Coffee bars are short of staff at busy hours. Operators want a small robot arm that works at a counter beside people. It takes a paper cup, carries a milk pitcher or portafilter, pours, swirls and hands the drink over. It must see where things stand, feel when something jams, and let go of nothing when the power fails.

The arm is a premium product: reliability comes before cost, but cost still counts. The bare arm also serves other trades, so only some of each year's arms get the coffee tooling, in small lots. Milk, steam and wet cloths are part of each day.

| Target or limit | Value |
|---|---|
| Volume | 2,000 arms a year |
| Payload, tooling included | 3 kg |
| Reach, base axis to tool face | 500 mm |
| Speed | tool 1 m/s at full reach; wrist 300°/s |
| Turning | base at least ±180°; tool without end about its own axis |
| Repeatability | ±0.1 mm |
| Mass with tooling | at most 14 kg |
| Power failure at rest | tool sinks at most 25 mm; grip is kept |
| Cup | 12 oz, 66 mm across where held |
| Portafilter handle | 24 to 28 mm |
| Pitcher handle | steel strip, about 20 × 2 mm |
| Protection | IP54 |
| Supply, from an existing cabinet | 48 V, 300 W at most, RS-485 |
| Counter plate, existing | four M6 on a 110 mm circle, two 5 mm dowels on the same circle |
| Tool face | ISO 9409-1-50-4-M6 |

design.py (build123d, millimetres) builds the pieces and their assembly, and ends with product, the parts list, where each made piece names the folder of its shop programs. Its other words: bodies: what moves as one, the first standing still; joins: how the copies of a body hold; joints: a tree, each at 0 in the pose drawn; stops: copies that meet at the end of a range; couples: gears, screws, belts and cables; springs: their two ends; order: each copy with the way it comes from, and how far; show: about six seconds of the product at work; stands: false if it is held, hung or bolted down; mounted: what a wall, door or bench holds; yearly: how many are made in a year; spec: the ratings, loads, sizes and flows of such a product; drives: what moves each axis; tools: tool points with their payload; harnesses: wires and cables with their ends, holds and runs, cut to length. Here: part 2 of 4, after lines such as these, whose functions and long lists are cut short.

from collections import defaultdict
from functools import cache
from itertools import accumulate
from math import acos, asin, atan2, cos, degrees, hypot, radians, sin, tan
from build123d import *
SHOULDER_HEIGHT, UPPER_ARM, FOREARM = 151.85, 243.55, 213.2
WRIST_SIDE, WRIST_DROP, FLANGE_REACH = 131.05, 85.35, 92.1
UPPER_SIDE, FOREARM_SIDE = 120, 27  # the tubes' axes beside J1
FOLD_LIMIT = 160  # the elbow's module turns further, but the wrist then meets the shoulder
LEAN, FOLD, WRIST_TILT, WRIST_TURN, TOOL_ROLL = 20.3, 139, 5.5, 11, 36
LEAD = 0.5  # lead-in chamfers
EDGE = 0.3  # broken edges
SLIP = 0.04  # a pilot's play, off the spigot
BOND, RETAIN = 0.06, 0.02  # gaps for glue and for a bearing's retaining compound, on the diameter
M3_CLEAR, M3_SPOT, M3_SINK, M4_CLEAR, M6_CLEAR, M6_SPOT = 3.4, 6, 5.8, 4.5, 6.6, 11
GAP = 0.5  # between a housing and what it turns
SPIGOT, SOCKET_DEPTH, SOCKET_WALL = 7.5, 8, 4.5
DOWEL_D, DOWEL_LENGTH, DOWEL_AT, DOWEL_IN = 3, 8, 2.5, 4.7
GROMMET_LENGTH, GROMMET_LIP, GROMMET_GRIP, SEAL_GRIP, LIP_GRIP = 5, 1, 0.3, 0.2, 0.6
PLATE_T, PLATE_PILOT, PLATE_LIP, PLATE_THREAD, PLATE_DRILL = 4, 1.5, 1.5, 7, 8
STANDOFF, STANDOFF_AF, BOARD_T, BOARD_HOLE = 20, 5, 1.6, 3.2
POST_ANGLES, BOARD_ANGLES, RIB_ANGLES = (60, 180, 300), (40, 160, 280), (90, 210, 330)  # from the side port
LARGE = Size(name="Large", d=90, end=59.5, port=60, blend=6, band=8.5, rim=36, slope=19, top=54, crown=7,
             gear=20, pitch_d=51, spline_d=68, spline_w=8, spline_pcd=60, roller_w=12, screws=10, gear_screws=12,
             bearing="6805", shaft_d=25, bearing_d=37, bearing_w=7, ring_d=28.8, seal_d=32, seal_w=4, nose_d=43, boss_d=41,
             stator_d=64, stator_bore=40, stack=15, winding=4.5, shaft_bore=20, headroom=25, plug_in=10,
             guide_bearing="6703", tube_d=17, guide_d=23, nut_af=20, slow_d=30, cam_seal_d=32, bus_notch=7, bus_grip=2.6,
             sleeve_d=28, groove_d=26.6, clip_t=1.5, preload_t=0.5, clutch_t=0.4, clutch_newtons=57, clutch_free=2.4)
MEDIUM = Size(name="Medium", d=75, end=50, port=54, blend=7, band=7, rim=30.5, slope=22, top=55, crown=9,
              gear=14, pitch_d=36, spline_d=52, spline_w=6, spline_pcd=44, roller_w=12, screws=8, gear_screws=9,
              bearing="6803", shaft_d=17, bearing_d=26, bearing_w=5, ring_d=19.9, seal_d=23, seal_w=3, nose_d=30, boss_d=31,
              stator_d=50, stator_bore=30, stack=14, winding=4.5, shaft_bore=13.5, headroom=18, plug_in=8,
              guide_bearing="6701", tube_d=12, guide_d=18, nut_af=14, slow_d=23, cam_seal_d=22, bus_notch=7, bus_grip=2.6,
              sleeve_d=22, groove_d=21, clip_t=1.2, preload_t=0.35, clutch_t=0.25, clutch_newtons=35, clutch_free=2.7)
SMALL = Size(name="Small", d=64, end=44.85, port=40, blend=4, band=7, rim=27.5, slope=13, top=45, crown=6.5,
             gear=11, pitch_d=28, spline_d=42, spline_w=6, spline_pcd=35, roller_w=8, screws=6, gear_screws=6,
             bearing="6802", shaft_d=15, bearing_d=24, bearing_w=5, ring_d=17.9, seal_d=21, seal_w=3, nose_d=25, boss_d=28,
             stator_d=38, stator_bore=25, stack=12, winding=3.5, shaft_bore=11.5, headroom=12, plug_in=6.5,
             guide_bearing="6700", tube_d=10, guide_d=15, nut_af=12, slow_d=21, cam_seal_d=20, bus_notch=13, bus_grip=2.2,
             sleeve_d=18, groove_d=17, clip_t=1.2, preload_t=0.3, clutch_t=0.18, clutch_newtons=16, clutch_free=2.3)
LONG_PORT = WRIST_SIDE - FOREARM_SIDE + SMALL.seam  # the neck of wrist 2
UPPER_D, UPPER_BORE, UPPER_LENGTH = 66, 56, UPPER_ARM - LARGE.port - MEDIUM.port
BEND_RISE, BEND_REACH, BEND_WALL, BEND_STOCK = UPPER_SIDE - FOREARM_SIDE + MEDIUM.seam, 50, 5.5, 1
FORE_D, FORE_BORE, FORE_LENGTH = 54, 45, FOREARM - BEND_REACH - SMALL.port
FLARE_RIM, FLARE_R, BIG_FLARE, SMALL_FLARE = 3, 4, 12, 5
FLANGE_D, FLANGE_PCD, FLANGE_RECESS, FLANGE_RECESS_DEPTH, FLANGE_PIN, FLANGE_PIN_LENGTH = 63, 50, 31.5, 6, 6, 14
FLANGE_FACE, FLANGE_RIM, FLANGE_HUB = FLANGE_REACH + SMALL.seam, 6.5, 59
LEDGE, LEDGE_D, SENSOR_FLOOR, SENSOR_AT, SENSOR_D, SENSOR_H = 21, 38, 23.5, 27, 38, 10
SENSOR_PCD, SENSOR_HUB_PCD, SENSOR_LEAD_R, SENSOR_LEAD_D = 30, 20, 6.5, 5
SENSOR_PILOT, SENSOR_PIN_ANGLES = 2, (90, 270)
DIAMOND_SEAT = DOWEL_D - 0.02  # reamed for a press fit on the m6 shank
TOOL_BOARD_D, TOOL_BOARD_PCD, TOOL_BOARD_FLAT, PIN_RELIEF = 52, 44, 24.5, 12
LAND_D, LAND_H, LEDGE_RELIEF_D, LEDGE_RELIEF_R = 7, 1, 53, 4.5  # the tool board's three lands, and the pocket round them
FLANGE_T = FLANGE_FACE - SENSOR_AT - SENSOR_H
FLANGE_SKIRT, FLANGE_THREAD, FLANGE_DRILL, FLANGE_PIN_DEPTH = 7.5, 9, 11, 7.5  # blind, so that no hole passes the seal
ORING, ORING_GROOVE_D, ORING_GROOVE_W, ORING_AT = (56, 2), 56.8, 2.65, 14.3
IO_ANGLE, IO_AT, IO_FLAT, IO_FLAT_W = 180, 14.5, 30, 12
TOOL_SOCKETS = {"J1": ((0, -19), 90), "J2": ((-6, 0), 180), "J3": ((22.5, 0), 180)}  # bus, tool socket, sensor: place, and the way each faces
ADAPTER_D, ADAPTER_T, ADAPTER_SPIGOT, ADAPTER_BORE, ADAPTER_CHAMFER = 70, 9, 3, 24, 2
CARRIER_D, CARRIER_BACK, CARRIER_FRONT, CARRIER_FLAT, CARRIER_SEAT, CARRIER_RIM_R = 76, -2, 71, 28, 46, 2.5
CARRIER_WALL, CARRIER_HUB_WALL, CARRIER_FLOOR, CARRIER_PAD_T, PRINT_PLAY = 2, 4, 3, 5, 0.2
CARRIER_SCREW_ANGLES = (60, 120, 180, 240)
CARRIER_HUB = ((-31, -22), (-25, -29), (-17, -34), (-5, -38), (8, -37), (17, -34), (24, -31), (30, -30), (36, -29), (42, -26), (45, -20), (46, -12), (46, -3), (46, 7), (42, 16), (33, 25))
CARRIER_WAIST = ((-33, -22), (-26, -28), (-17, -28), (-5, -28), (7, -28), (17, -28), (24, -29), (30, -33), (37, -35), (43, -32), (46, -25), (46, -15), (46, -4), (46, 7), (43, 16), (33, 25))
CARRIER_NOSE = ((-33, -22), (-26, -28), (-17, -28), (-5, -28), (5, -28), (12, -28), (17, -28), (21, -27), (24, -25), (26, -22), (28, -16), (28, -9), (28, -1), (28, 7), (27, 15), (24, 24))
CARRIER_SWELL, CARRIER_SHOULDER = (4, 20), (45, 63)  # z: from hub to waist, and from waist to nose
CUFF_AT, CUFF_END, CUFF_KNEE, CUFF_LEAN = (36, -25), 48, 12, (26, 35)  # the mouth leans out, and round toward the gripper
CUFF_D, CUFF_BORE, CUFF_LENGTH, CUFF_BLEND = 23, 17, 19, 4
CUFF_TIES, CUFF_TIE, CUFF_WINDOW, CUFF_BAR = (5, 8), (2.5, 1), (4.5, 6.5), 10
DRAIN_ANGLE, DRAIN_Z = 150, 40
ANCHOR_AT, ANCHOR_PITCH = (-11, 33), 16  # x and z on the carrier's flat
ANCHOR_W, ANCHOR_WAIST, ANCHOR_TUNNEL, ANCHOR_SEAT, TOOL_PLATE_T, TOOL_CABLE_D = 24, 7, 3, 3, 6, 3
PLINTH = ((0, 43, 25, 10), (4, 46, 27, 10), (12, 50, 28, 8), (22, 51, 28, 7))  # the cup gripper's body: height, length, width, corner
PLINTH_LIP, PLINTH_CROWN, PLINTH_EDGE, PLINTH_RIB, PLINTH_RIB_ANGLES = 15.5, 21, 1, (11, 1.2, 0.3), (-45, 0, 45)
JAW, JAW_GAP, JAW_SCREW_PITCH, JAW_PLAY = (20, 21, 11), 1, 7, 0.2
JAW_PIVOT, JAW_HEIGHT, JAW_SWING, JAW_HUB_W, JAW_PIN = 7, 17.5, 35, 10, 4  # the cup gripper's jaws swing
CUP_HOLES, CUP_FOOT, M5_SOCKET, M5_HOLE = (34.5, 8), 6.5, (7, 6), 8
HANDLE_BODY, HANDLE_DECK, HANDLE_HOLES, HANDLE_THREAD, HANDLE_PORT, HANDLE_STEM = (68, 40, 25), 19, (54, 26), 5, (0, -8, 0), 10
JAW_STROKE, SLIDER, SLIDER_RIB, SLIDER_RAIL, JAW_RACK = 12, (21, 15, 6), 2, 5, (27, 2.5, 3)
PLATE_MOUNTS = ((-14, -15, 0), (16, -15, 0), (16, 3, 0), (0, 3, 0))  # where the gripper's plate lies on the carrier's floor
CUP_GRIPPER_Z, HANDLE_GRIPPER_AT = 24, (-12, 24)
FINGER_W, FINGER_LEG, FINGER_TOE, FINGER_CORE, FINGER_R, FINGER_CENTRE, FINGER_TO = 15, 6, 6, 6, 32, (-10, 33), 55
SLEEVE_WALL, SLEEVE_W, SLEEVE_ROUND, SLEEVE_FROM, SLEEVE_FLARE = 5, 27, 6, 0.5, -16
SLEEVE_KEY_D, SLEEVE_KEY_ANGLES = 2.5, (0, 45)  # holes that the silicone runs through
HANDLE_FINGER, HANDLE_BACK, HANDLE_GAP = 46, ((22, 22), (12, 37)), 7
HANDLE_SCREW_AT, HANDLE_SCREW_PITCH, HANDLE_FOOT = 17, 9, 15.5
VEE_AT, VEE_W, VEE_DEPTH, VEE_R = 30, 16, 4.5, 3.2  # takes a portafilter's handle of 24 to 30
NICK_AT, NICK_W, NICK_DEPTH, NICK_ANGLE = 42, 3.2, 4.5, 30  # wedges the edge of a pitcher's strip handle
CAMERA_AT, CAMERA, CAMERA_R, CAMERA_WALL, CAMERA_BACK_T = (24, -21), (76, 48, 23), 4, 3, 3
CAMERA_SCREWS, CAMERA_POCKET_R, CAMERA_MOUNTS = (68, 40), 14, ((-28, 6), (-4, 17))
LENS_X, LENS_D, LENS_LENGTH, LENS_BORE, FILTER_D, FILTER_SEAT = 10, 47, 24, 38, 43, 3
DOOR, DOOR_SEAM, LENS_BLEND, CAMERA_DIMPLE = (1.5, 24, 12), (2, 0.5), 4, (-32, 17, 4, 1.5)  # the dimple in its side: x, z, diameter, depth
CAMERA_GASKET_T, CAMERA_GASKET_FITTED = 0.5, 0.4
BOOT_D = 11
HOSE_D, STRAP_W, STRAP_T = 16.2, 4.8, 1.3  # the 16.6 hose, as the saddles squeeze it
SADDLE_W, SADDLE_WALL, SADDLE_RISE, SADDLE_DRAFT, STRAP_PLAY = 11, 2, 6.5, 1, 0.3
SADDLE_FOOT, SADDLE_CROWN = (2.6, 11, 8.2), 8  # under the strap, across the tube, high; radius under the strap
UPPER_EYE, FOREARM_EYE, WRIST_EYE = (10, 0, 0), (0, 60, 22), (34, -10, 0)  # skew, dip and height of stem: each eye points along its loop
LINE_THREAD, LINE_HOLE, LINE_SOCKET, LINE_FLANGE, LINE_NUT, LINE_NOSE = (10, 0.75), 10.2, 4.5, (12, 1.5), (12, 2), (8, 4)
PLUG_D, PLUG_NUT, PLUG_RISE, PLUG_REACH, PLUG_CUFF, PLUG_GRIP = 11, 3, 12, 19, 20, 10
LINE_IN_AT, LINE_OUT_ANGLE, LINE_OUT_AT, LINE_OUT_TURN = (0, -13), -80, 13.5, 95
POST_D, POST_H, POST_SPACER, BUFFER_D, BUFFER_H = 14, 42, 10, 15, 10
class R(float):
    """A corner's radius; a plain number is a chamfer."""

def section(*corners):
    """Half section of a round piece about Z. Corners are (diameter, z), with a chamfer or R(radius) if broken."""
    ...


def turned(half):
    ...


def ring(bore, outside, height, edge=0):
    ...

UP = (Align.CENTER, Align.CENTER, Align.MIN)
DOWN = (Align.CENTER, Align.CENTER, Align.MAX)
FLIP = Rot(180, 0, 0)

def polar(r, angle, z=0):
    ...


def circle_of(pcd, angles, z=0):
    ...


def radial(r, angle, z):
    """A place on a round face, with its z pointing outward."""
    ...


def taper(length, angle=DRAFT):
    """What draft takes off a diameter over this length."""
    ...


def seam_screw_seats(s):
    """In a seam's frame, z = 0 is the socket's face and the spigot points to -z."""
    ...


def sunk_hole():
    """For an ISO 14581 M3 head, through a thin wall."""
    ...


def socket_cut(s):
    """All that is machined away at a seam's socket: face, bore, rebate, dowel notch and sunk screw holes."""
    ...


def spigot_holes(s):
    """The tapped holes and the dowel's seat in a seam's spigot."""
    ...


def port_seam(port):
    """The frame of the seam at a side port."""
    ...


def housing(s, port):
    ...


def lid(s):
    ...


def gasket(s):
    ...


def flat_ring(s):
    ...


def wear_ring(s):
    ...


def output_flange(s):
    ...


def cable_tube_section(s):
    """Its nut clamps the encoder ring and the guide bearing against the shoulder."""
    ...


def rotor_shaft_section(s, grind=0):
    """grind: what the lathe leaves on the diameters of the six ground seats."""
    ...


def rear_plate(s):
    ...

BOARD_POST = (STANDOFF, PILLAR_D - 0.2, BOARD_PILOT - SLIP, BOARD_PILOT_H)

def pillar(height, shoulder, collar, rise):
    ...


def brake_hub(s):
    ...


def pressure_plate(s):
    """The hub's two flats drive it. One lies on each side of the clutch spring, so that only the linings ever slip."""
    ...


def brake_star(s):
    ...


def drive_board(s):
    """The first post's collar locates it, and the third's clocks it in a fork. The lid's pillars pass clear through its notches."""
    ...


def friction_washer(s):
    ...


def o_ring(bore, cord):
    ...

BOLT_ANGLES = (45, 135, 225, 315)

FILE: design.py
def tube_section(d, bore, length, foot, head, foot_flare):
    """A tube that flares to a seam of size foot at z = 0, and to one of size head at its length."""
    low, high = foot.socket_d - SLIP, head.socket_d - SLIP
    return section((bore, -SPIGOT, LEAD), (low, -SPIGOT, LEAD), (low, 0), (foot.port_d, 0, EDGE), (foot.port_d, FLARE_RIM, R(2)), (d, FLARE_RIM + foot_flare, R(FLARE_R)),
                   (d, length - FLARE_RIM - SMALL_FLARE, R(FLARE_R)), (head.port_d, length - FLARE_RIM, R(2)), (head.port_d, length, EDGE), (high, length),
                   (high, length + SPIGOT, LEAD), (bore, length + SPIGOT, LEAD))


def head_seam(length, foot):
    return Pos(0, 0, length) * (FLIP if foot is LARGE else Rot(0, 180, 0))


def tube(d, bore, length, foot, head, foot_flare):
    with BuildPart() as link:
        revolve(tube_section(d, bore, length, foot, head, foot_flare), Axis.Z)
        add(spigot_holes(foot), mode=Mode.SUBTRACT)
        with Locations(head_seam(length, foot)):
            add(spigot_holes(head), mode=Mode.SUBTRACT)
    return link.part


UPPER_TUBE = (UPPER_D, UPPER_BORE, UPPER_LENGTH, LARGE, MEDIUM, BIG_FLARE)
FOREARM_TUBE = (FORE_D, FORE_BORE, FORE_LENGTH, SMALL, SMALL, SMALL_FLARE)
BEND_SEAMS = ((MEDIUM, Pos(0, 0, BEND_RISE)), (SMALL, port_seam(BEND_REACH)))


def make_upper_tube():
    return tube(*UPPER_TUBE)


def make_forearm_tube():
    return tube(*FOREARM_TUBE)


@cache
def bend_loft(inset):
    """A quarter turn from the elbow's axis (z) to the forearm's (x); both ends run past their seams, as cast."""
    rise, reach, big, small = BEND_RISE - MEDIUM.band, BEND_REACH - SMALL.band, MEDIUM.port_d / 2, SMALL.port_d / 2
    rows = [(0, reach, BEND_RISE + BEND_STOCK), *[(a, reach, rise) for a in range(0, 91, 15)], (90, BEND_REACH + BEND_STOCK, rise)]
    with BuildPart() as turn:
        for angle, x, z in rows:  # the sections fan out from the crotch, between an inner and an outer ellipse
            c, s = cos(radians(angle)), sin(radians(angle))
            near, far = (1 / hypot(c / (reach + k * big), s / (rise + k * small)) for k in (-1, 1))
            with BuildSketch(Plane(origin=(x, 0, z), x_dir=(c, 0, s), z_dir=(s, 0, -c))):
                with Locations(Pos(-(near + far) / 2, 0) * Rot(0, 0, 8)):
                    Circle((far - near) / 2 - inset)
        loft()
    return turn.part


def make_elbow_bend():
    with BuildPart() as bend:
        add(bend_loft(0))
        for s, seam in BEND_SEAMS:
            with Locations(seam):
                add(socket_cut(s), mode=Mode.SUBTRACT)
        add(bend_loft(BEND_WALL), mode=Mode.SUBTRACT)
    return bend.part


# ======== Tool flange. The sensor housing's z = 0 is the J6 seam, and the tool lies toward -z
def sensor_housing_section():
    s, skirt = SMALL, FLANGE_FACE - FLANGE_RIM - GAP
    return section((s.socket_d, 0, EDGE), (s.rebate_d, 0), (s.rebate_d, -s.band), (FLANGE_D, -s.band), (FLANGE_D, -skirt, EDGE), (FLANGE_HUB + 1, -skirt, 0.7),
                   (FLANGE_HUB + 1, -SENSOR_AT - SENSOR_PILOT), (SENSOR_D, -SENSOR_AT - SENSOR_PILOT, EDGE), (SENSOR_D, -SENSOR_AT), (SENSOR_HUB_PCD, -SENSOR_AT), (SENSOR_HUB_PCD, -SENSOR_FLOOR),
                   (LEDGE_D, -SENSOR_FLOOR), (LEDGE_D, -LEDGE), (s.socket_d, -LEDGE))


LINE_OUT = radial(IO_FLAT, LINE_OUT_ANGLE, -LINE_OUT_AT)


def ledge_relief():
    """The tool board rests only round its screws, where it has no copper."""
    with BuildSketch() as relief:
        Circle(LEDGE_RELIEF_D / 2 - LEDGE_RELIEF_R)
        with Locations(*circle_of(TOOL_BOARD_PCD, RIB_ANGLES)):
            Circle(LAND_D / 2 + LEDGE_RELIEF_R, mode=Mode.SUBTRACT)
        offset(amount=LEDGE_RELIEF_R)
    return relief.sketch


def make_sensor_housing():
    with BuildPart() as cup:
        revolve(sensor_housing_section(), Axis.Z)
        add(socket_cut(SMALL), mode=Mode.SUBTRACT)
        with Locations(*circle_of(SENSOR_PCD, BOLT_ANGLES)):
            Hole(M3_CLEAR / 2)
        with Locations(*circle_of(SENSOR_PCD, SENSOR_PIN_ANGLES)):
            Hole(DIAMOND_SEAT / 2)
        with Locations(*circle_of(TOOL_BOARD_PCD, RIB_ANGLES)):
            Hole(1.5)
        with BuildSketch(Plane.XY.offset(-LEDGE)):
            add(ledge_relief())
        extrude(amount=-LAND_H, mode=Mode.SUBTRACT)
        with Locations((*TOOL_SOCKETS["J1"][0], -SENSOR_FLOOR)):  # room for the bus socket's pins
            Cylinder(PIN_RELIEF / 2, 5, align=UP, mode=Mode.SUBTRACT)
        for seat, d in ((radial(IO_FLAT, IO_ANGLE, -IO_AT), 8), (LINE_OUT, LINE_THREAD[0])):
            with Locations(seat):
                Box(IO_FLAT_W, FLANGE_D, 5, align=UP, mode=Mode.SUBTRACT)
                Hole(d / 2, 5)
    return cup.part


def tool_flange_section():
    """z = 0 is the tool face."""
    back, skirt = -FLANGE_T, -FLANGE_T - FLANGE_SKIRT
    return section((10, -FLANGE_RECESS_DEPTH), (FLANGE_RECESS, -FLANGE_RECESS_DEPTH), (FLANGE_RECESS, 0, LEAD), (FLANGE_D, 0, LEAD), (FLANGE_D, -FLANGE_RIM, EDGE),
                   (FLANGE_HUB, -FLANGE_RIM), (FLANGE_HUB, skirt, EDGE), (SENSOR_D + 1, skirt, LEAD), (SENSOR_D + 1, back), (10, back, EDGE))


def make_tool_flange():
    with BuildPart() as flange:
        revolve(tool_flange_section(), Axis.Z)
        with Locations((0, 0, -ORING_AT - ORING_GROOVE_W / 2)):
            add(ring(ORING_GROOVE_D, FLANGE_D, ORING_GROOVE_W), mode=Mode.SUBTRACT)
        with Locations(*circle_of(FLANGE_PCD, BOLT_ANGLES)):
            Hole(3, FLANGE_THREAD)
            Hole(2.5, FLANGE_DRILL)
        with Locations((FLANGE_PCD / 2, 0)):
            Hole(FLANGE_PIN / 2, FLANGE_PIN_DEPTH)
        with Locations(*circle_of(SENSOR_HUB_PCD, BOLT_ANGLES)):
            Hole(M3_CLEAR / 2)
        with Locations(*circle_of(SENSOR_HUB_PCD, SENSOR_PIN_ANGLES)):
            Hole(DIAMOND_SEAT / 2)
    return flange.part


def make_flange_seal():
    return o_ring(*ORING)


def make_force_sensor():
    """z = 0 bears on the tool flange, which its pilot centres. Two diamond pins in each face carry the torque."""
    with BuildPart() as sensor:
        revolve(section((0, -2), (10 - SLIP, -2, EDGE), (10 - SLIP, 0), (28, 0), (28, 1), (SENSOR_D - SLIP, 1, EDGE), (SENSOR_D - SLIP, SENSOR_H, LEAD), (0, SENSOR_H)), Axis.Z)
        with Locations(*circle_of(SENSOR_HUB_PCD, BOLT_ANGLES), *circle_of(SENSOR_PCD, BOLT_ANGLES, SENSOR_H)):
            Hole(1.5, 6)
        with Locations(*circle_of(SENSOR_HUB_PCD, SENSOR_PIN_ANGLES), *circle_of(SENSOR_PCD, SENSOR_PIN_ANGLES, SENSOR_H)):
            Hole((DOWEL_D + 0.01) / 2, 5)
    return sensor.part


def make_tool_board():
    with BuildPart() as board:
        with BuildSketch():
            Circle(TOOL_BOARD_D / 2)
            split(bisect_by=Plane.YZ.offset(-TOOL_BOARD_FLAT))  # passes the tool socket
            with Locations((SENSOR_LEAD_R, 0)):
                Circle(SENSOR_LEAD_D / 2, mode=Mode.SUBTRACT)
            with Locations(*circle_of(TOOL_BOARD_PCD, RIB_ANGLES)):
                Circle(BOARD_HOLE / 2, mode=Mode.SUBTRACT)
        extrude(amount=BOARD_T)
    return board.part


def panel_socket(thread, depth, across, nose, length):
    """A round socket that screws into a wall: z = 0 is the wall's face."""
    with BuildPart() as socket:
        with BuildSketch():
            RegularPolygon(across / 2, 6, major_radius=False, rotation=30)
        extrude(amount=across / 5)
        Cylinder(thread / 2, depth, align=DOWN)
        Cylinder(nose / 2, length, align=UP)
        with Locations((0, 0, length)):
            Hole(nose / 2 - 1, length / 2)
    return socket.part


def make_socket_cap():
    return turned(section((8, 0), (10.5, 0), (10.5, 6.5, R(1)), (0, 6.5), (0, 5.2), (8, 5.2)))


def make_line_socket():
    """z = 0 is the wall's face. The plug's ring screws into it."""
    (across, top), (bore, depth) = LINE_FLANGE, LINE_NOSE
    with BuildPart() as socket:
        revolve(section((0, -LINE_SOCKET), (LINE_THREAD[0], -LINE_SOCKET), (LINE_THREAD[0], 0), (across - 0.2, 0), (across - 0.2, top, EDGE),
                        (bore, top), (bore, top - depth - GAP), (0, top - depth - GAP)), Axis.Z)
        Box(across - 1, across, 4 * LINE_SOCKET, mode=Mode.INTERSECT)
    return socket.part


def hex_nut(d, across, height):
    with BuildPart() as nut:
        with BuildSketch():
            RegularPolygon(across / 2, 6, major_radius=False)
            Circle(d / 2, mode=Mode.SUBTRACT)
        extrude(amount=height)
    return nut.part


PLUG_MOUTH = Pos(PLUG_REACH, 0, PLUG_RISE) * Rot(0, 90, 0)


def make_hose_plug():
    """z = 0 bears on the socket, and the hose leaves along x."""
    with BuildPart() as plug:
        revolve(section((0, -LINE_NOSE[1]), (LINE_NOSE[0], -LINE_NOSE[1]), (LINE_NOSE[0], 0), (PLUG_D + 1, 0, EDGE), (PLUG_D + 1, PLUG_NUT, EDGE),
                        (PLUG_D, PLUG_NUT), (PLUG_D, PLUG_RISE), (0, PLUG_RISE)), Axis.Z)
        back = -PLUG_REACH - PLUG_D / 2 - 2
        with Locations(PLUG_MOUTH * Rot(0, 0, 180)):
            add(turned(section((0, back), (PLUG_D + 2, back, R(4)), (PLUG_D + 3, -PLUG_GRIP - 6), (PLUG_CUFF, -PLUG_GRIP - 1, R(3)), (PLUG_CUFF, 0, R(0.8)),
                               (HOSE_D, 0, LEAD), (HOSE_D, -PLUG_GRIP), (0, -PLUG_GRIP))))
    return plug.part


# ======== Tooling
def tool_adapter_section():
    """The spigot fits ISO 9409-1-50-4-M6."""
    spigot, outside = FLANGE_RECESS - SLIP, ADAPTER_D - SLIP
    return section((ADAPTER_BORE, -ADAPTER_SPIGOT, EDGE), (spigot, -ADAPTER_SPIGOT, LEAD), (spigot, 0), (outside, 0, LEAD), (outside, ADAPTER_T, ADAPTER_CHAMFER), (ADAPTER_BORE, ADAPTER_T, EDGE))


def make_tool_adapter():
    with BuildPart() as adapter:
        revolve(tool_adapter_section(), Axis.Z)
        with Locations(*circle_of(FLANGE_PCD, BOLT_ANGLES, ADAPTER_T)):
            CounterSinkHole(M6_CLEAR / 2, 2.24 * 3, counter_sink_angle=90)
        with Locations((0, FLANGE_PCD / 2, ADAPTER_T)):
            CounterSinkHole(FLANGE_PIN / 2, FLANGE_PIN / 2 + LEAD, counter_sink_angle=90)
        with Locations(*[radial(ADAPTER_D / 2, a, ADAPTER_T / 2) for a in CARRIER_SCREW_ANGLES]):
            Hole(1.5, PLATE_THREAD)
            Hole(1.25, PLATE_DRILL)
    return adapter.part


def eased(z, start, end):
    """0 before start and 1 after end, without a kink at either."""
    return (1 - cos(radians(180 * min(max((z - start) / (end - start), 0), 1)))) / 2


def carrier_outline(z):
    swell, fall = eased(z, *CARRIER_SWELL), eased(z, *CARRIER_SHOULDER)
    points = [Vector(hub) * (1 - swell) + Vector(waist) * (swell - fall) + Vector(nose) * fall for hub, waist, nose in zip(CARRIER_HUB, CARRIER_WAIST, CARRIER_NOSE)]
    return [*map(Vector, circle_of(CARRIER_D, range(135, 200, 20))), *points, *map(Vector, circle_of(CARRIER_D, range(55, 120, 20)))]


def carrier_inside(z):
    """The outline less the wall, which is measured square to the skin."""
    points, wall, inside = carrier_outline(z), CARRIER_HUB_WALL + (CARRIER_WALL - CARRIER_HUB_WALL) * eased(z, *CARRIER_SWELL), []
    for a, p, b, behind, ahead in zip(points[-1:] + points, points, points[1:] + points, carrier_outline(z - 1), carrier_outline(z + 1)):
        inward = ((p - a).normalized() + (b - p).normalized()).normalized().rotate(Axis.Z, 90)
        inside.append(p + inward * wall * hypot(1, inward.dot(ahead - behind) / 2))
    return inside


def carrier_loft(outline, back, front, sections=20):
    waist = carrier_outline(CARRIER_SHOULDER[0])
    spacing = [0, *accumulate((b - a).length for a, b in zip(waist, waist[1:] + waist))]
    with BuildPart() as body:
        for z in (back + (front - back) * k / sections for k in range(sections + 1)):
            with BuildSketch(Plane.XY.offset(z)):
                make_face(Edge.make_spline(outline(z), periodic=True, parameters=spacing))
        loft()
    return body.part


def carrier_skin():
    """One surface runs over drum, flat, cuff and gripper seat; the cuff's mouth grows out of it."""
    with BuildPart() as skin:
        add(carrier_loft(carrier_outline, CARRIER_BACK, CARRIER_FRONT))
        fillet(skin.faces().filter_by(GeomType.PLANE).edges(), CARRIER_RIM_R)
        drum, depth = skin.part, CUFF_LENGTH + CUFF_D / 2 - GAP
        with Locations(CUFF * Rot(0, 0, 180)):
            mouth = add(turned(section((0, -CUFF_D / 2), (CUFF_D, -CUFF_D / 2), (CUFF_D, depth, R(CUFF_D / 2 - GAP)), (0, depth))))
        fillet(new_edges(drum, mouth, combined=skin.part), CUFF_BLEND)
        with Locations(CUFF):
            Cylinder(CUFF_D / 2 + CUFF_BLEND, CUFF_D, align=DOWN, mode=Mode.SUBTRACT)
    return skin.part


CARRIER_SIDE = Pos(ANCHOR_AT[0], GAP - CARRIER_FLAT, ANCHOR_AT[1]) * Rot(90, 0, 0)  # the screws' seats on the flat, z outward
CUP_GRIPPER = Pos(CARRIER_SEAT - GAP, 0, CUP_GRIPPER_Z) * Rot(0, 90, 0)
GRIPPER_PLATE = Pos(*HANDLE_GRIPPER_AT, CARRIER_FRONT)
HANDLE_GRIPPER = GRIPPER_PLATE * Pos(0, 0, TOOL_PLATE_T)
CAMERA_PLACE = Pos(*CAMERA_AT, CARRIER_FRONT)
CUFF = Pos(*CUFF_AT, CUFF_KNEE) * Rot(0, 0, CUFF_LEAN[1]) * Rot(0, -CUFF_LEAN[0], 0) * Pos(0, 0, -CUFF_LENGTH) * Rot(0, 0, -50)  # its mouth: z inward, x toward the ties' bar
DRAIN = radial(CARRIER_D / 2, DRAIN_ANGLE, DRAIN_Z)
CARRIER_SCREW_SEATS = [radial(CARRIER_D / 2, a, ADAPTER_T / 2) for a in CARRIER_SCREW_ANGLES]


def grid(x, y, z=0):
    return [(i * x / 2, j * y / 2, z) for i in (1, -1) for j in (1, -1)]


def carrier_floor_holes():
    return [(GRIPPER_PLATE * Pos(p)).position for p in PLATE_MOUNTS] + [(CAMERA_PLACE * Pos(*p)).position for p in CAMERA_MOUNTS]


def carrier_room():
    """The hollow, less flat pads for the gripper's nuts and the anchor."""
    with BuildPart() as room:
        add(carrier_loft(carrier_inside, CARRIER_BACK + CARRIER_HUB_WALL, CARRIER_FRONT - CARRIER_FLOOR))
        with Locations(CUP_GRIPPER * Pos(0, 0, -CARRIER_PAD_T)):
            Box(CARRIER_FRONT, CUP_HOLES[1] + 2 * M3_CLEAR + 1, CARRIER_PAD_T, align=UP, mode=Mode.SUBTRACT)
        with Locations(CARRIER_SIDE * Pos(0, 0, -ANCHOR_SEAT)):
            Box(ANCHOR_W + 1, ANCHOR_W + 1, 2 * ANCHOR_SEAT, align=UP, mode=Mode.SUBTRACT)
    return room.part

def make_tool_carrier():
    with BuildPart() as carrier:
        add(carrier_skin())
        add(carrier_room(), mode=Mode.SUBTRACT)
        # the adapter's pocket, chamfered where the skin falls toward the flat
        pocket = ADAPTER_D + PRINT_PLAY
        add(turned(section((0, -ADAPTER_T), (pocket, -ADAPTER_T), (pocket, ADAPTER_T, ADAPTER_CHAMFER), (0, ADAPTER_T))), mode=Mode.SUBTRACT)
        # the cup gripper's seat
        with BuildSketch(CUP_GRIPPER):
            RectangleRounded(PLINTH[0][1] + 1, PLINTH[0][2] + 1, PLINTH[0][3] + GAP)
        extrude(amount=3, taper=-25, mode=Mode.SUBTRACT)
        with Locations(CUP_GRIPPER):
            Hole(M5_HOLE / 2, CARRIER_PAD_T + 1)
            with Locations(*grid(*CUP_HOLES)):
                Hole(M3_CLEAR / 2, CARRIER_PAD_T + 1)
        # the hose's bore, and the groove and two windows that its ties pass
        with Locations(CUFF):
            Cylinder(CUFF_BORE / 2, 2 * CUFF_LENGTH, mode=Mode.SUBTRACT)
            with Locations((0, 0, sum(CUFF_TIES) / 2)):
                Cylinder(HOSE_D / 2 + CUFF_TIE[1] + PRINT_PLAY, CUFF_WINDOW[1], mode=Mode.SUBTRACT)
                with GridLocations(0, CUFF_BAR + CUFF_WINDOW[0], 1, 2):
                    Box(CUFF_D / 2, *CUFF_WINDOW, align=(Align.MIN, Align.CENTER, Align.CENTER), mode=Mode.SUBTRACT)
        with Locations((*CUFF_AT, CUFF_END - BOOT_D)):
            Cylinder((BOOT_D - SEAL_GRIP) / 2, 3 * BOOT_D, align=UP, mode=Mode.SUBTRACT)
        with Locations(DRAIN):
            Hole(M3_CLEAR / 2, 6)
        with Locations(GRIPPER_PLATE * Pos(HANDLE_PORT)):
            Hole(M5_HOLE / 2, CARRIER_FLOOR + 1)
        with Locations(*carrier_floor_holes()):
            Hole(M3_CLEAR / 2, CARRIER_FLOOR + 1)
        with Locations(*[CARRIER_SIDE * Pos(p) for p in grid(ANCHOR_PITCH, ANCHOR_PITCH)]):
            Hole(M3_CLEAR / 2, ANCHOR_SEAT + 1)
            Cylinder(M3_SPOT / 2 + PRINT_PLAY, 2, align=UP, mode=Mode.SUBTRACT)
        with Locations(*CARRIER_SCREW_SEATS):
            add(sunk_hole(), mode=Mode.SUBTRACT)
            Cylinder(M3_SINK / 2 + PRINT_PLAY, 3, align=UP, mode=Mode.SUBTRACT)
    return carrier.part


def cable_anchor_outline():
    with BuildSketch() as outline:
        RectangleRounded(ANCHOR_W, ANCHOR_W, 2)
        with GridLocations(0, ANCHOR_W + ANCHOR_WAIST, 1, 2):
            RectangleRounded(ANCHOR_WAIST, ANCHOR_W, 1.5, mode=Mode.SUBTRACT)
    return outline.sketch


def make_cable_anchor():
    """z = 0 lies against the inside of the carrier's flat. A tie through its waist holds the handle gripper's cable"""
    with BuildPart() as anchor:
        extrude(cable_anchor_outline(), amount=TOOL_PLATE_T)
        with Locations(*grid(ANCHOR_PITCH, ANCHOR_PITCH)):
            Hole(1.5)
        with Locations(radial(ANCHOR_WAIST / 2, 90, TOOL_PLATE_T / 2)):
            Hole(ANCHOR_TUNNEL / 2)
    return anchor.part


def gripper_plate_outline():
    with BuildSketch() as outline:
        RectangleRounded(*HANDLE_BODY[:2], 2)
        with Locations(HANDLE_PORT):
            Circle(M5_HOLE / 2, mode=Mode.SUBTRACT)
    return outline.sketch


def make_gripper_plate():
    """It takes the handle gripper's own screws, three of which lie beyond the carrier's wall"""
    with BuildPart() as plate:
        extrude(gripper_plate_outline(), amount=TOOL_PLATE_T)
        with Locations(*[Pos(p) * FLIP for p in grid(*HANDLE_HOLES)]):
            CounterSinkHole(M4_CLEAR / 2, 2.24 * 2, counter_sink_angle=90)
        with Locations(*PLATE_MOUNTS):
            Hole(1.5)
    return plate.part


def jaw_well():
    """What the jaws swing through. Shut, they lie on the ridge between their pins; open, on its two slopes."""
    heel = Vector(JAW_PIVOT, JAW_HEIGHT) + Vector(polar(JAW[0] - JAW_PIVOT + 1, -JAW_SWING))
    half = [Vector(JAW_PIVOT, JAW_HEIGHT), heel, heel + Vector(polar(2 * JAW[2], 90 - JAW_SWING))]
    with BuildSketch(Plane.XZ) as well:
        Polygon(*[(p.X, p.Y) for p in half], *[(-p.X, p.Y) for p in half[::-1]], align=None)
    return well.sketch


def make_cup_gripper_body():
    """A rounded plinth, whose lip hides the jaws' pins and its own screws."""
    _, length, width, _ = PLINTH[-1]
    with BuildPart() as body:
        for z, *size in PLINTH:
            with BuildSketch(Plane.XY.offset(z)):
                RectangleRounded(*size)
        loft()
        with BuildSketch(Plane.XZ):
            with BuildLine():
                top = ThreePointArc((-length / 2 - 1, PLINTH_LIP), (0, PLINTH_CROWN), (length / 2 + 1, PLINTH_LIP))
                Polyline(top @ 1, (length, -1), (-length, -1), top @ 0)
            make_face()
        extrude(amount=width, both=True, mode=Mode.INTERSECT)
        fillet(body.faces().sort_by(Axis.Z)[-1].edges(), PLINTH_EDGE)
        with BuildSketch(Plane.XZ), Locations((0, PLINTH_CROWN)):
            for angle in PLINTH_RIB_ANGLES:
                with PolarLocations(PLINTH_RIB[0] - 1, 1, angle - 90):
                    SlotOverall(*PLINTH_RIB[:2])
        extrude(amount=width / 2 + PLINTH_RIB[2], both=True)
        extrude(jaw_well(), amount=JAW[1] / 2 + JAW_PLAY, both=True, mode=Mode.SUBTRACT)
        with Locations(*[Pos(x, 0, JAW_HEIGHT) * Rot(90, 0, 0) for x in (JAW_PIVOT, -JAW_PIVOT)]):
            Cylinder(JAW_PIVOT + JAW_PLAY, JAW_HUB_W + 0.1, mode=Mode.SUBTRACT)
            Cylinder(JAW_PIN / 2 + 0.03, width - 2, mode=Mode.SUBTRACT)
        with Locations(*grid(*CUP_HOLES, JAW_HEIGHT)):
            CounterBoreHole(M3_CLEAR / 2, 2.9, JAW_HEIGHT - CUP_FOOT)
        Cylinder(M5_SOCKET[0] / 2, M5_SOCKET[1], align=DOWN)
    return body.part


def make_handle_gripper_body():
    """Motor and worm lie under the deck, and turn one pinion between the racks."""
    length, width, height = HANDLE_BODY
    with BuildPart() as body:
        with BuildSketch():
            RectangleRounded(length, width, 2)
        extrude(amount=HANDLE_DECK)
        chamfer(body.edges().group_by(Axis.Z)[-1], 0.8)
        with Locations((0, 0, HANDLE_DECK)):
            with GridLocations(0, SLIDER[1] + SLIDER_RAIL + 0.1, 1, 2):
                Box(length - 2, SLIDER_RAIL, height - HANDLE_DECK - GAP, align=UP)
            Box(JAW_RACK[0] + JAW_STROKE + 0.1, 2 * JAW_RACK[1] + 3 * GAP, JAW_RACK[2] + 2 * GAP, align=DOWN, mode=Mode.SUBTRACT)
        with Locations((0, 0, height - SLIDER[2] / 2)):
            Box(length, SLIDER[1] + 2 * SLIDER_RIB + 0.1, SLIDER_RIB + 0.1, mode=Mode.SUBTRACT)
        with Locations(*grid(*HANDLE_HOLES)):
            Hole(2, HANDLE_THREAD)
        with Locations(HANDLE_PORT):
            Cylinder(M5_SOCKET[0] / 2, HANDLE_STEM, align=DOWN)
    return body.part


SLIDER_SCREWS = [(HANDLE_SCREW_AT, y * HANDLE_SCREW_PITCH / 2, 0) for y in (1, -1)]
HANDLE_SCREW_SEATS = [Pos(x, y, HANDLE_FOOT) for x, y, _ in SLIDER_SCREWS]
LEG_AT = JAW[0] - FINGER_LEG  # the floor of the groove that takes a finger's leg
JAW_SCREW_SEATS = [Pos(LEG_AT, y * JAW_SCREW_PITCH / 2, -6) * Rot(0, 90, 0) for y in (1, -1)]
FINGER_SCREW_SEATS = [seat * Pos(0, 0, FINGER_LEG) for seat in JAW_SCREW_SEATS]
JAW_SIDE = (Align.MIN, Align.CENTER, Align.MAX)


def make_swing_jaw():
    """z = 0 is a jaw's top and x = 0 the gripper's middle, as for the fingers."""
    with BuildPart() as jaw:
        Box(JAW[0], JAW[1], JAW[2] - 0.05, align=JAW_SIDE)
        split(bisect_by=Plane.YZ.offset(JAW_GAP / 2))
        fillet(jaw.edges().filter_by(Axis.Z), 2.5)
        with Locations((LEG_AT, 0)):
            Box(FINGER_LEG, FINGER_W + 0.1, JAW[2], align=JAW_SIDE, mode=Mode.SUBTRACT)
        with Locations(Pos(JAW_PIVOT, 0, -JAW[2]) * Rot(90, 0, 0)):
            Cylinder(JAW_PIVOT - 0.05, JAW_HUB_W)
            Cylinder(JAW_PIN / 2, PLINTH[-1][2] - 2 - JAW_PLAY)
        with Locations(*JAW_SCREW_SEATS):
            Hole(1.5, 8)
    return jaw.part


def make_slide_jaw():
    length, width, height = SLIDER
    with BuildPart() as jaw:
        with BuildSketch(Plane.YZ.offset(JAW_GAP / 2)):
            Rectangle(width, height - 0.05, align=(Align.CENTER, Align.MAX))
            with Locations((0, -height / 2)):
                Rectangle(width + 2 * SLIDER_RIB, SLIDER_RIB)
        extrude(amount=length - JAW_GAP / 2)
        with Locations((-JAW_STROKE / 2, GAP, -height - GAP)):  # the two racks run side by side, and end the stroke both ways
            Box(*JAW_RACK, align=(Align.CENTER, Align.MIN, Align.MAX))
        with Locations((JAW_GAP / 2, GAP, -height)):
            Box((JAW_RACK[0] - JAW_STROKE - JAW_GAP) / 2, JAW_RACK[1], 2 * GAP, align=(Align.MIN, Align.MIN, Align.CENTER))
        with Locations(*SLIDER_SCREWS):
            Hole(1.5, height - GAP)
    return jaw.part


def on_arc(more, angle):
    """A point on the cup finger's arc, or this much outside it."""
    return Vector(FINGER_CENTRE) + Vector(polar(FINGER_R + more, angle))


def finger_tip(half):
    return on_arc(half, FINGER_TO), on_arc(0, FINGER_TO) + Vector(polar(half, FINGER_TO + 90)), on_arc(-half, FINGER_TO)


JAW_RELIEF = ((LEG_AT - 2, -2), 3.3)  # takes the jaw's corner


def cup_finger_outline():
    x, out, half = LEG_AT, JAW[0], FINGER_CORE / 2
    heel, toe = (on_arc(more, -degrees(acos((at - FINGER_CENTRE[0]) / (FINGER_R + more)))) for more, at in ((half, out), (-half, FINGER_TOE)))
    with BuildSketch() as outline:
        with BuildLine():
            Polyline(toe, (FINGER_TOE, 0), (x, 0), (x, 1 - JAW[2]), (out, 1 - JAW[2]), heel)
            ThreePointArc(heel, on_arc(half, 0), on_arc(half, FINGER_TO))
            ThreePointArc(*finger_tip(half))
            ThreePointArc(on_arc(-half, FINGER_TO), on_arc(-half, 0), toe)
        make_face()
        fillet(outline.vertices().sort_by_distance(heel)[0], 5)
        with Locations(JAW_RELIEF[0]):
            Circle(JAW_RELIEF[1], mode=Mode.SUBTRACT)
    return outline.sketch


def handle_finger_outline():
    tip, root, nail = HANDLE_GAP / 2, (HANDLE_GAP / 2 + VEE_DEPTH, VEE_AT), (HANDLE_BACK[1][0], HANDLE_FINGER)
    with BuildSketch() as outline:
        Polygon((tip, 0), (HANDLE_BACK[0][0], 0), *HANDLE_BACK, nail, (tip, HANDLE_FINGER), (tip, VEE_AT + VEE_W / 2), root, (tip, VEE_AT - VEE_W / 2), align=None)
        for corner, radius in ((root, VEE_R), *((p, 7) for p in HANDLE_BACK), (nail, 2)):
            fillet(outline.vertices().sort_by_distance(corner)[0], radius)
    return outline.sketch


FINGER_UP = Rot(90, 0, 0)


def make_cup_finger():
    with BuildPart() as piece:
        extrude(cup_finger_outline(), amount=FINGER_W / 2, both=True)
        with Locations(*[FINGER_UP.inverse() * seat for seat in FINGER_SCREW_SEATS]):
            CounterSinkHole(M3_CLEAR / 2, 2.24 * 1.5, FINGER_LEG + 1, counter_sink_angle=90)
        with Locations(*[on_arc(0, a) for a in SLEEVE_KEY_ANGLES]):
            Hole(SLEEVE_KEY_D / 2)
    return piece.part


def make_handle_finger():
    tip, root = HANDLE_GAP / 2, NICK_W - taper(NICK_DEPTH, NICK_ANGLE / 2)
    with BuildPart() as piece:
        extrude(handle_finger_outline(), amount=JAW[1] / 2, both=True)
        with Locations(*[FINGER_UP.inverse() * seat for seat in HANDLE_SCREW_SEATS]):
            Hole(M3_CLEAR / 2)
            Cylinder(M3_SPOT / 2, HANDLE_FINGER, align=UP, mode=Mode.SUBTRACT)
        with BuildSketch(), Locations((tip, NICK_AT)):
            Polygon((0, -NICK_W / 2), (NICK_DEPTH, -root / 2), (NICK_DEPTH, root / 2), (0, NICK_W / 2), align=None)
        extrude(amount=JAW[1], both=True, mode=Mode.SUBTRACT)
    return piece.part


def sleeve_outline(inset):
    """It follows the finger's arc, and thickens toward the root, where the two sleeves meet."""
    half, inner, below = FINGER_CORE / 2 + SLEEVE_WALL - inset, JAW_GAP / 2 + inset, -JAW[2]
    flare, toe = on_arc(half, SLEEVE_FLARE), on_arc(-half, -degrees(acos((inner - FINGER_CENTRE[0]) / (FINGER_R - half))))
    with BuildSketch() as outline:
        with BuildLine():
            Polyline(toe, (inner, below), (flare.X + (flare.Y - below) * tan(radians(SLEEVE_FLARE)), below), flare)
            ThreePointArc(flare, on_arc(half, 0), on_arc(half, FINGER_TO))
            ThreePointArc(*finger_tip(half))
            ThreePointArc(on_arc(-half, FINGER_TO), on_arc(-half, 0), toe)
        make_face()
        fillet(outline.vertices().sort_by_distance(toe)[0], half)
    return outline.sketch


@cache
def sleeve_skin():
    """Oval in section."""
    with BuildPart() as skin:
        for angle in range(-85, 86, 17):
            with BuildSketch(Plane.XY.offset(SLEEVE_W / 2 * sin(radians(angle)))):
                add(sleeve_outline(SLEEVE_ROUND * (1 - cos(radians(angle)))))
        loft()
        split(bisect_by=Plane.XZ.offset(-SLEEVE_FROM), keep=Keep.BOTTOM)
    return skin.part


def make_finger_sleeve():
    with BuildPart() as sleeve:
        add(sleeve_skin())
        add(make_cup_finger(), mode=Mode.SUBTRACT)
    return sleeve.part


def make_camera_case():
    """z = 0 is the open back."""
    length, width, height = CAMERA
    with BuildPart() as case:
        with BuildSketch():
            RectangleRounded(length, width, CAMERA_R)
        extrude(amount=height)
        with BuildSketch(Plane.YZ.offset(length / 2)), Locations((0, height / 2)):
            RectangleRounded(DOOR[1] + 2 * DOOR_SEAM[0], DOOR[2] + 2 * DOOR_SEAM[0], 2 + DOOR_SEAM[0])
        extrude(amount=-DOOR_SEAM[1], mode=Mode.SUBTRACT)
        with BuildSketch(Plane.YZ.offset(length / 2 - DOOR_SEAM[1])), Locations((0, height / 2)):
            RectangleRounded(DOOR[1], DOOR[2], 2)
        extrude(amount=DOOR[0] + DOOR_SEAM[1])
        with Locations((LENS_X, 0, height)):
            add(turned(section((0, -1), (LENS_D + 2 * LENS_BLEND + 0.5, -1), (LENS_D + 2 * LENS_BLEND + 0.5, 0), (LENS_D, 0, R(LENS_BLEND)), (LENS_D, LENS_LENGTH), (0, LENS_LENGTH))))
        Box(2 * length, width, 4 * length, mode=Mode.INTERSECT)
        with Locations(Pos(CAMERA_DIMPLE[0], -width / 2, CAMERA_DIMPLE[1]) * Rot(90, 0, 0)):
            Hole(CAMERA_DIMPLE[2] / 2, CAMERA_DIMPLE[3])
        with BuildSketch():
            RectangleRounded(length - 2 * CAMERA_WALL, width - 2 * CAMERA_WALL, CAMERA_POCKET_R)
        extrude(amount=height - CAMERA_WALL, mode=Mode.SUBTRACT)
        with Locations((LENS_X, 0, height + LENS_LENGTH)):
            CounterBoreHole(LENS_BORE / 2, FILTER_D / 2, FILTER_SEAT, LENS_LENGTH + CAMERA_WALL)
        with Locations(*grid(*CAMERA_SCREWS)):
            Hole(1.5, PLATE_THREAD)
            Hole(1.25, PLATE_DRILL)
    return case.part


CAMERA_FEET = [(LENS_X + x, 10, 0) for x in (-2, 14)]  # the camera's own screws
CAMERA_PORT = (-22, -14, 0)


def camera_back_outline():
    with BuildSketch() as outline:
        RectangleRounded(CAMERA[0], CAMERA[1], CAMERA_R)
        with Locations(CAMERA_PORT):
            Circle(4.5, mode=Mode.SUBTRACT)
    return outline.sketch


def make_camera_back():
    with BuildPart() as back:
        extrude(camera_back_outline(), amount=CAMERA_BACK_T)
        with Locations(*[Pos(p) * FLIP for p in grid(*CAMERA_SCREWS) + CAMERA_FEET]):
            CounterSinkHole(M3_CLEAR / 2, 2.24 * 1.5, counter_sink_angle=90)
        with Locations(*CAMERA_MOUNTS):
            Hole(1.5)
    return back.part


def make_camera_gasket():
    with BuildPart() as seal:
        with BuildSketch():
            RectangleRounded(CAMERA[0], CAMERA[1], CAMERA_R)
            RectangleRounded(CAMERA[0] - 2 * CAMERA_WALL, CAMERA[1] - 2 * CAMERA_WALL, CAMERA_POCKET_R, mode=Mode.SUBTRACT)
            with Locations(*grid(*CAMERA_SCREWS)):
                Circle(M3_CLEAR / 2, mode=Mode.SUBTRACT)
        extrude(amount=CAMERA_GASKET_T)
    return seal.part


def make_camera():
    with BuildPart() as camera:
        with BuildSketch():
            RectangleRounded(66, 40, 12)
        extrude(amount=16)
        with Locations((LENS_X, 0)):
            Cylinder(15, 42, align=UP)
        with Locations(*CAMERA_FEET):
            Hole(1.5, 7)
        with Locations(CAMERA_PORT):
            Hole(4, 5)
        with Locations(*CAMERA_MOUNTS):
            Hole(2, 3)
    return camera.part


def make_lens_filter():
    return turned(section((0, -FILTER_SEAT + GAP), (FILTER_D - BOND, -FILTER_SEAT + GAP), (FILTER_D - BOND, 0), (LENS_D, 0), (LENS_D, 3, LEAD), (LENS_D - 5, 3), (LENS_D - 5, 1), (0, 1)))


def make_camera_plug():
    """The moulded boot that leads the camera's cable into the cuff, and stops its mouth. z = 0 is the camera's back."""
    x, y = CUFF_AT[0] - CAMERA_AT[0] - CAMERA_PORT[0], CUFF_AT[1] - CAMERA_AT[1] - CAMERA_PORT[1]
    with BuildPart() as plug:
        with BuildLine():
            FilletPolyline((0, 0, 0), (0, 0, -14), (x - 9, -1, -9), (x, y, -8), (x, y, CUFF_END - CARRIER_FRONT), radius=6)
        with BuildSketch():
            Circle(BOOT_D / 2)
        sweep()
        Cylinder(4, CAMERA_BACK_T + 5, align=UP)
    return plug.part


# ======== Hose fittings; z runs along the tube, and the hose lies toward +x
def strap_loop(tube_d, more=0):
    """What the strap goes round: the tube and the crown in the saddle's foot."""
    big, small, foot = tube_d / 2 + more, SADDLE_CROWN + more, tube_d / 2 + SADDLE_FOOT[0] - SADDLE_CROWN
    c = (big - small) / foot
    s = (1 - c * c) ** 0.5
    with BuildSketch() as loop:
        with BuildLine():
            ThreePointArc((big * c, big * s), (-big, 0), (big * c, -big * s))
            Line((big * c, -big * s), (foot + small * c, -small * s))
            ThreePointArc((foot + small * c, -small * s), (foot + small, 0), (foot + small * c, small * s))
            Line((foot + small * c, small * s), (big * c, big * s))
        make_face()
    return loop.sketch


def strap_way(tube_d):
    """The tunnel in a saddle's foot."""
    with BuildPart() as tunnel:
        with BuildSketch(Plane.YZ.offset(tube_d / 2 + STRAP_PLAY)):
            Rectangle(2 * SADDLE_FOOT[1], STRAP_W + 2 * STRAP_PLAY)
        extrude(amount=SADDLE_FOOT[0] + STRAP_T + STRAP_PLAY)
        extrude(strap_loop(tube_d), amount=STRAP_W, both=True, mode=Mode.SUBTRACT)
    return tunnel.part


def saddle_eye(tube_d, skew, dip, stem):
    return Pos(tube_d / 2 + SADDLE_RISE + stem + HOSE_D / 2, 0, 0) * Rot(-skew, 0, 0) * Rot(0, -dip, 0)


def hose_saddle(tube_d, skew, dip, stem):
    top, eye = Plane.YZ.offset(tube_d / 2 + SADDLE_FOOT[2]), saddle_eye(tube_d, skew, dip, stem)
    with BuildPart() as saddle:
        with BuildSketch(top):
            Rectangle(SADDLE_FOOT[1], SADDLE_W)
        extrude(amount=-SADDLE_FOOT[2] - 2, taper=SADDLE_DRAFT)
        Cylinder(tube_d / 2, SADDLE_W, rotation=(0, 0, 180), mode=Mode.SUBTRACT)
        if stem:
            for plane, width in ((top, SADDLE_W), (Plane(eye * Plane.YZ.offset(-HOSE_D / 2 + 1).location), SADDLE_W - 3)):
                with BuildSketch(plane):
                    Rectangle(SADDLE_FOOT[1], width)
            loft()
        with Locations(eye):
            Cylinder(HOSE_D / 2 + SADDLE_WALL, SADDLE_W - 2)
            Hole(HOSE_D / 2, 2 * SADDLE_W)
        add(strap_way(tube_d), mode=Mode.SUBTRACT)
    return saddle.part


def strap(tube_d, head_angle):
    with BuildPart() as tie:
        extrude(strap_loop(tube_d, STRAP_T) - strap_loop(tube_d), amount=STRAP_W / 2, both=True)
        with Locations(radial(tube_d / 2 + 0.5, head_angle, 0)):
            Box(8, 8, 5.5, align=UP)
    return tie.part


def make_cuff_tie():
    """It goes through the cuff's two windows, and draws the hose against the bar between them."""
    (width, thickness), bar = CUFF_TIE, CUFF_D / 2
    corner = degrees(asin(CUFF_BAR / 2 / bar))
    leave = corner + degrees(acos(HOSE_D / 2 / bar))
    with BuildSketch() as loop:
        with BuildLine():
            ThreePointArc(polar(bar, -corner), (bar, 0), polar(bar, corner))
            Line(polar(bar, corner), polar(HOSE_D / 2, leave))
            ThreePointArc(polar(HOSE_D / 2, leave), (-HOSE_D / 2, 0), polar(HOSE_D / 2, -leave))
            Line(polar(HOSE_D / 2, -leave), polar(bar, -corner))
        make_face()
    band = offset(loop.sketch, thickness) - loop.sketch
    with BuildPart() as tie:
        extrude(band, amount=width / 2, both=True)
        with Locations(radial(bar + 0.5, corner - 10, 0)):
            Box(4.5, 4.5, 3.5, align=UP)
    return tie.part


def hose_post_section():
    return section((0, 0), (POST_D, 0, EDGE), (POST_D, POST_H, 1), (0, POST_H))


def make_hose_post():
    with BuildPart() as post:
        revolve(hose_post_section(), Axis.Z)
        Hole(1.5, PLATE_THREAD)
        Hole(1.25, PLATE_DRILL)
    return post.part


def make_post_buffer():
    """The post's rubber foot, with a stud at each end."""
    return turned(section((0, -6), (3, -6), (3, 0), (BUFFER_D, 0, LEAD), (BUFFER_D, BUFFER_H, LEAD), (3, BUFFER_H), (3, BUFFER_H + 6), (0, BUFFER_H + 6)))


# ======== The pieces that come in several sizes
def make_large_housing():
    return housing(LARGE, LARGE.port)


def make_medium_housing():
    return housing(MEDIUM, MEDIUM.port)


def make_small_housing():
    return housing(SMALL, SMALL.port)


def make_long_neck_housing():
    return housing(SMALL, LONG_PORT)


def make_large_lid():
    return lid(LARGE)


def make_medium_lid():
    return lid(MEDIUM)


def make_small_lid():
    return lid(SMALL)


def make_large_lid_gasket():
    return gasket(LARGE)


def make_medium_lid_gasket():
    return gasket(MEDIUM)


def make_small_lid_gasket():
    return gasket(SMALL)


def make_large_flat_ring():
    return flat_ring(LARGE)


def make_medium_flat_ring():
    return flat_ring(MEDIUM)


def make_small_flat_ring():
    return flat_ring(SMALL)


def make_large_wear_ring():
    return wear_ring(LARGE)


def make_medium_wear_ring():
    return wear_ring(MEDIUM)


def make_small_wear_ring():
    return wear_ring(SMALL)


def make_large_output_flange():
    return output_flange(LARGE)


def make_medium_output_flange():
    return output_flange(MEDIUM)


def make_small_output_flange():
    return output_flange(SMALL)


def make_large_cable_tube():
    return turned(cable_tube_section(LARGE))


def make_medium_cable_tube():
    return turned(cable_tube_section(MEDIUM))


def make_small_cable_tube():
    return turned(cable_tube_section(SMALL))


def make_large_rotor_shaft():
    return turned(rotor_shaft_section(LARGE))


def make_medium_rotor_shaft():
    return turned(rotor_shaft_section(MEDIUM))


def make_small_rotor_shaft():
    return turned(rotor_shaft_section(SMALL))


def make_large_rear_plate():
    return rear_plate(LARGE)


def make_medium_rear_plate():
    return rear_plate(MEDIUM)


def make_small_rear_plate():
    return rear_plate(SMALL)


def make_large_brake_hub():
    return brake_hub(LARGE)


def make_medium_brake_hub():
    return brake_hub(MEDIUM)


def make_small_brake_hub():
    return brake_hub(SMALL)


def make_large_brake_star():
    return brake_star(LARGE)


def make_medium_brake_star():
    return brake_star(MEDIUM)


def make_small_brake_star():
    return brake_star(SMALL)


def make_large_friction_washer():
    return friction_washer(LARGE)


def make_medium_friction_washer():
    return friction_washer(MEDIUM)


def make_small_friction_washer():
    return friction_washer(SMALL)


def make_large_pressure_plate():
    return pressure_plate(LARGE)


def make_medium_pressure_plate():
    return pressure_plate(MEDIUM)


def make_small_pressure_plate():
    return pressure_plate(SMALL)


def make_lid_pillar():
    return pillar(*LARGE.pillar)


def make_medium_lid_pillar():
    return pillar(*MEDIUM.pillar)


def make_small_lid_pillar():
    return pillar(*SMALL.pillar)


def make_board_post():
    return pillar(*BOARD_POST)


def make_large_drive_board():
    return drive_board(LARGE)


def make_medium_drive_board():
    return drive_board(MEDIUM)


def make_small_drive_board():
    return drive_board(SMALL)


def make_upper_hose_saddle():
    return hose_saddle(UPPER_D, *UPPER_EYE)


def make_forearm_hose_saddle():
    return hose_saddle(FORE_D, *FOREARM_EYE)


def make_wrist_hose_saddle():
    return hose_saddle(FORE_D, *WRIST_EYE)


# ======== Where everything stands. A joint's frame has its origin where the side port's axis
# meets its own, +z toward the lid and +x toward the port.
def frame(origin, x, z):
    return Location(Plane(origin=origin, x_dir=x, z_dir=z))


J1 = Pos(0, 0, SHOULDER_HEIGHT) * Rot(0, 0, -90)
J2 = J1 * frame((UPPER_SIDE, 0, 0), (0, 0, 1), (1, 0, 0)) * Rot(0, 0, LEAN)
J3 = J2 * frame((UPPER_ARM, 0, 0), (-1, 0, 0), (0, 0, 1))
BEND = J3 * Pos(0, 0, FOREARM_SIDE - UPPER_SIDE) * Rot(0, 0, 180 + FOLD)
J4 = BEND * frame((FOREARM, 0, 0), (-1, 0, 0), (0, 0, -1))
J5 = J4 * Rot(0, 0, LEAN + FOLD - WRIST_TILT) * frame((0, 0, FOREARM_SIDE - WRIST_SIDE), (0, 0, 1), (-1, 0, 0))
J6 = J5 * Rot(0, 0, -WRIST_TURN) * frame((0, 0, -WRIST_DROP), (0, 0, 1), (0, -1, 0))
SENSOR = J6 * Pos(0, 0, SMALL.seam) * Rot(0, 0, TOOL_ROLL - 90)
FACE = SENSOR * Pos(0, 0, -FLANGE_FACE) * FLIP
TOOL = FACE * Rot(0, 0, -90)

PLACES, BODIES, HOLDS = defaultdict(list), defaultdict(list), {}
JOINS, JOINTS, COUPLES, DRIVES, STOPS, SPRINGS, ORDER = [], [], [], [], [], [], []
# Every screw and stud is pre-coated with thread locker, which no join names
RATIO = 101
RANGES = {**dict.fromkeys(("J1", "J2", "J4", "J5"), [-360, 360]), "J3": [-FOLD_LIMIT - FOLD, FOLD_LIMIT - FOLD]}  # J6 is endless


def put(piece, body, place):
    """Places one copy, and gives its name."""
    PLACES[piece].append(place)
    BODIES[body].append(f"{piece}-{len(PLACES[piece])}")
    return BODIES[body][-1]


def put_all(piece, body, place, points, turn=Location()):
    return [put(piece, body, place * Pos(p) * turn) for p in points]


def point(place, *p):
    return [round(v, 4) for v in (place * Pos(*(p or (0, 0, 0)))).position]


def way(place, *v):
    return [round(c, 6) for c in (place * Pos(*(v or (0, 0, 1)))).position - place.position]


def step(names, place, side=1, travel=110):
    """A step of the order: the copies come along the z of place, from that side."""
    return {"put": names if isinstance(names, list) else [names], "from": way(place, 0, 0, side), "travel": travel}


def group(name, steps, place, side=1, travel=110):
    return [{"group": name, "steps": steps}, step("@" + name, place, side, travel)]


def seam_dowel(s, seam, body, spigot):
    place = seam * radial(s.socket_d / 2 - DOWEL_IN, 0, -DOWEL_AT)
    pin = put("Seam dowel", body, place)
    JOINS.append([pin, spigot, "press"])
    return step(pin, place, travel=15)


def close_seam(s, seam, body, socket):
    """The radial screws, and the flat ring over them."""
    steps = [step(put("Seam screw", body, seam * seat), seam * seat, travel=15) for seat in seam_screw_seats(s)]
    band = put(f"{s.name} flat ring", body, seam * Pos(0, 0, -s.band))
    JOINS.append([band, socket, "press"])  # an endless ring, stretched over the link, that grips by its own tension
    return [*steps, {"put": [band], "in_place": "opened"}]
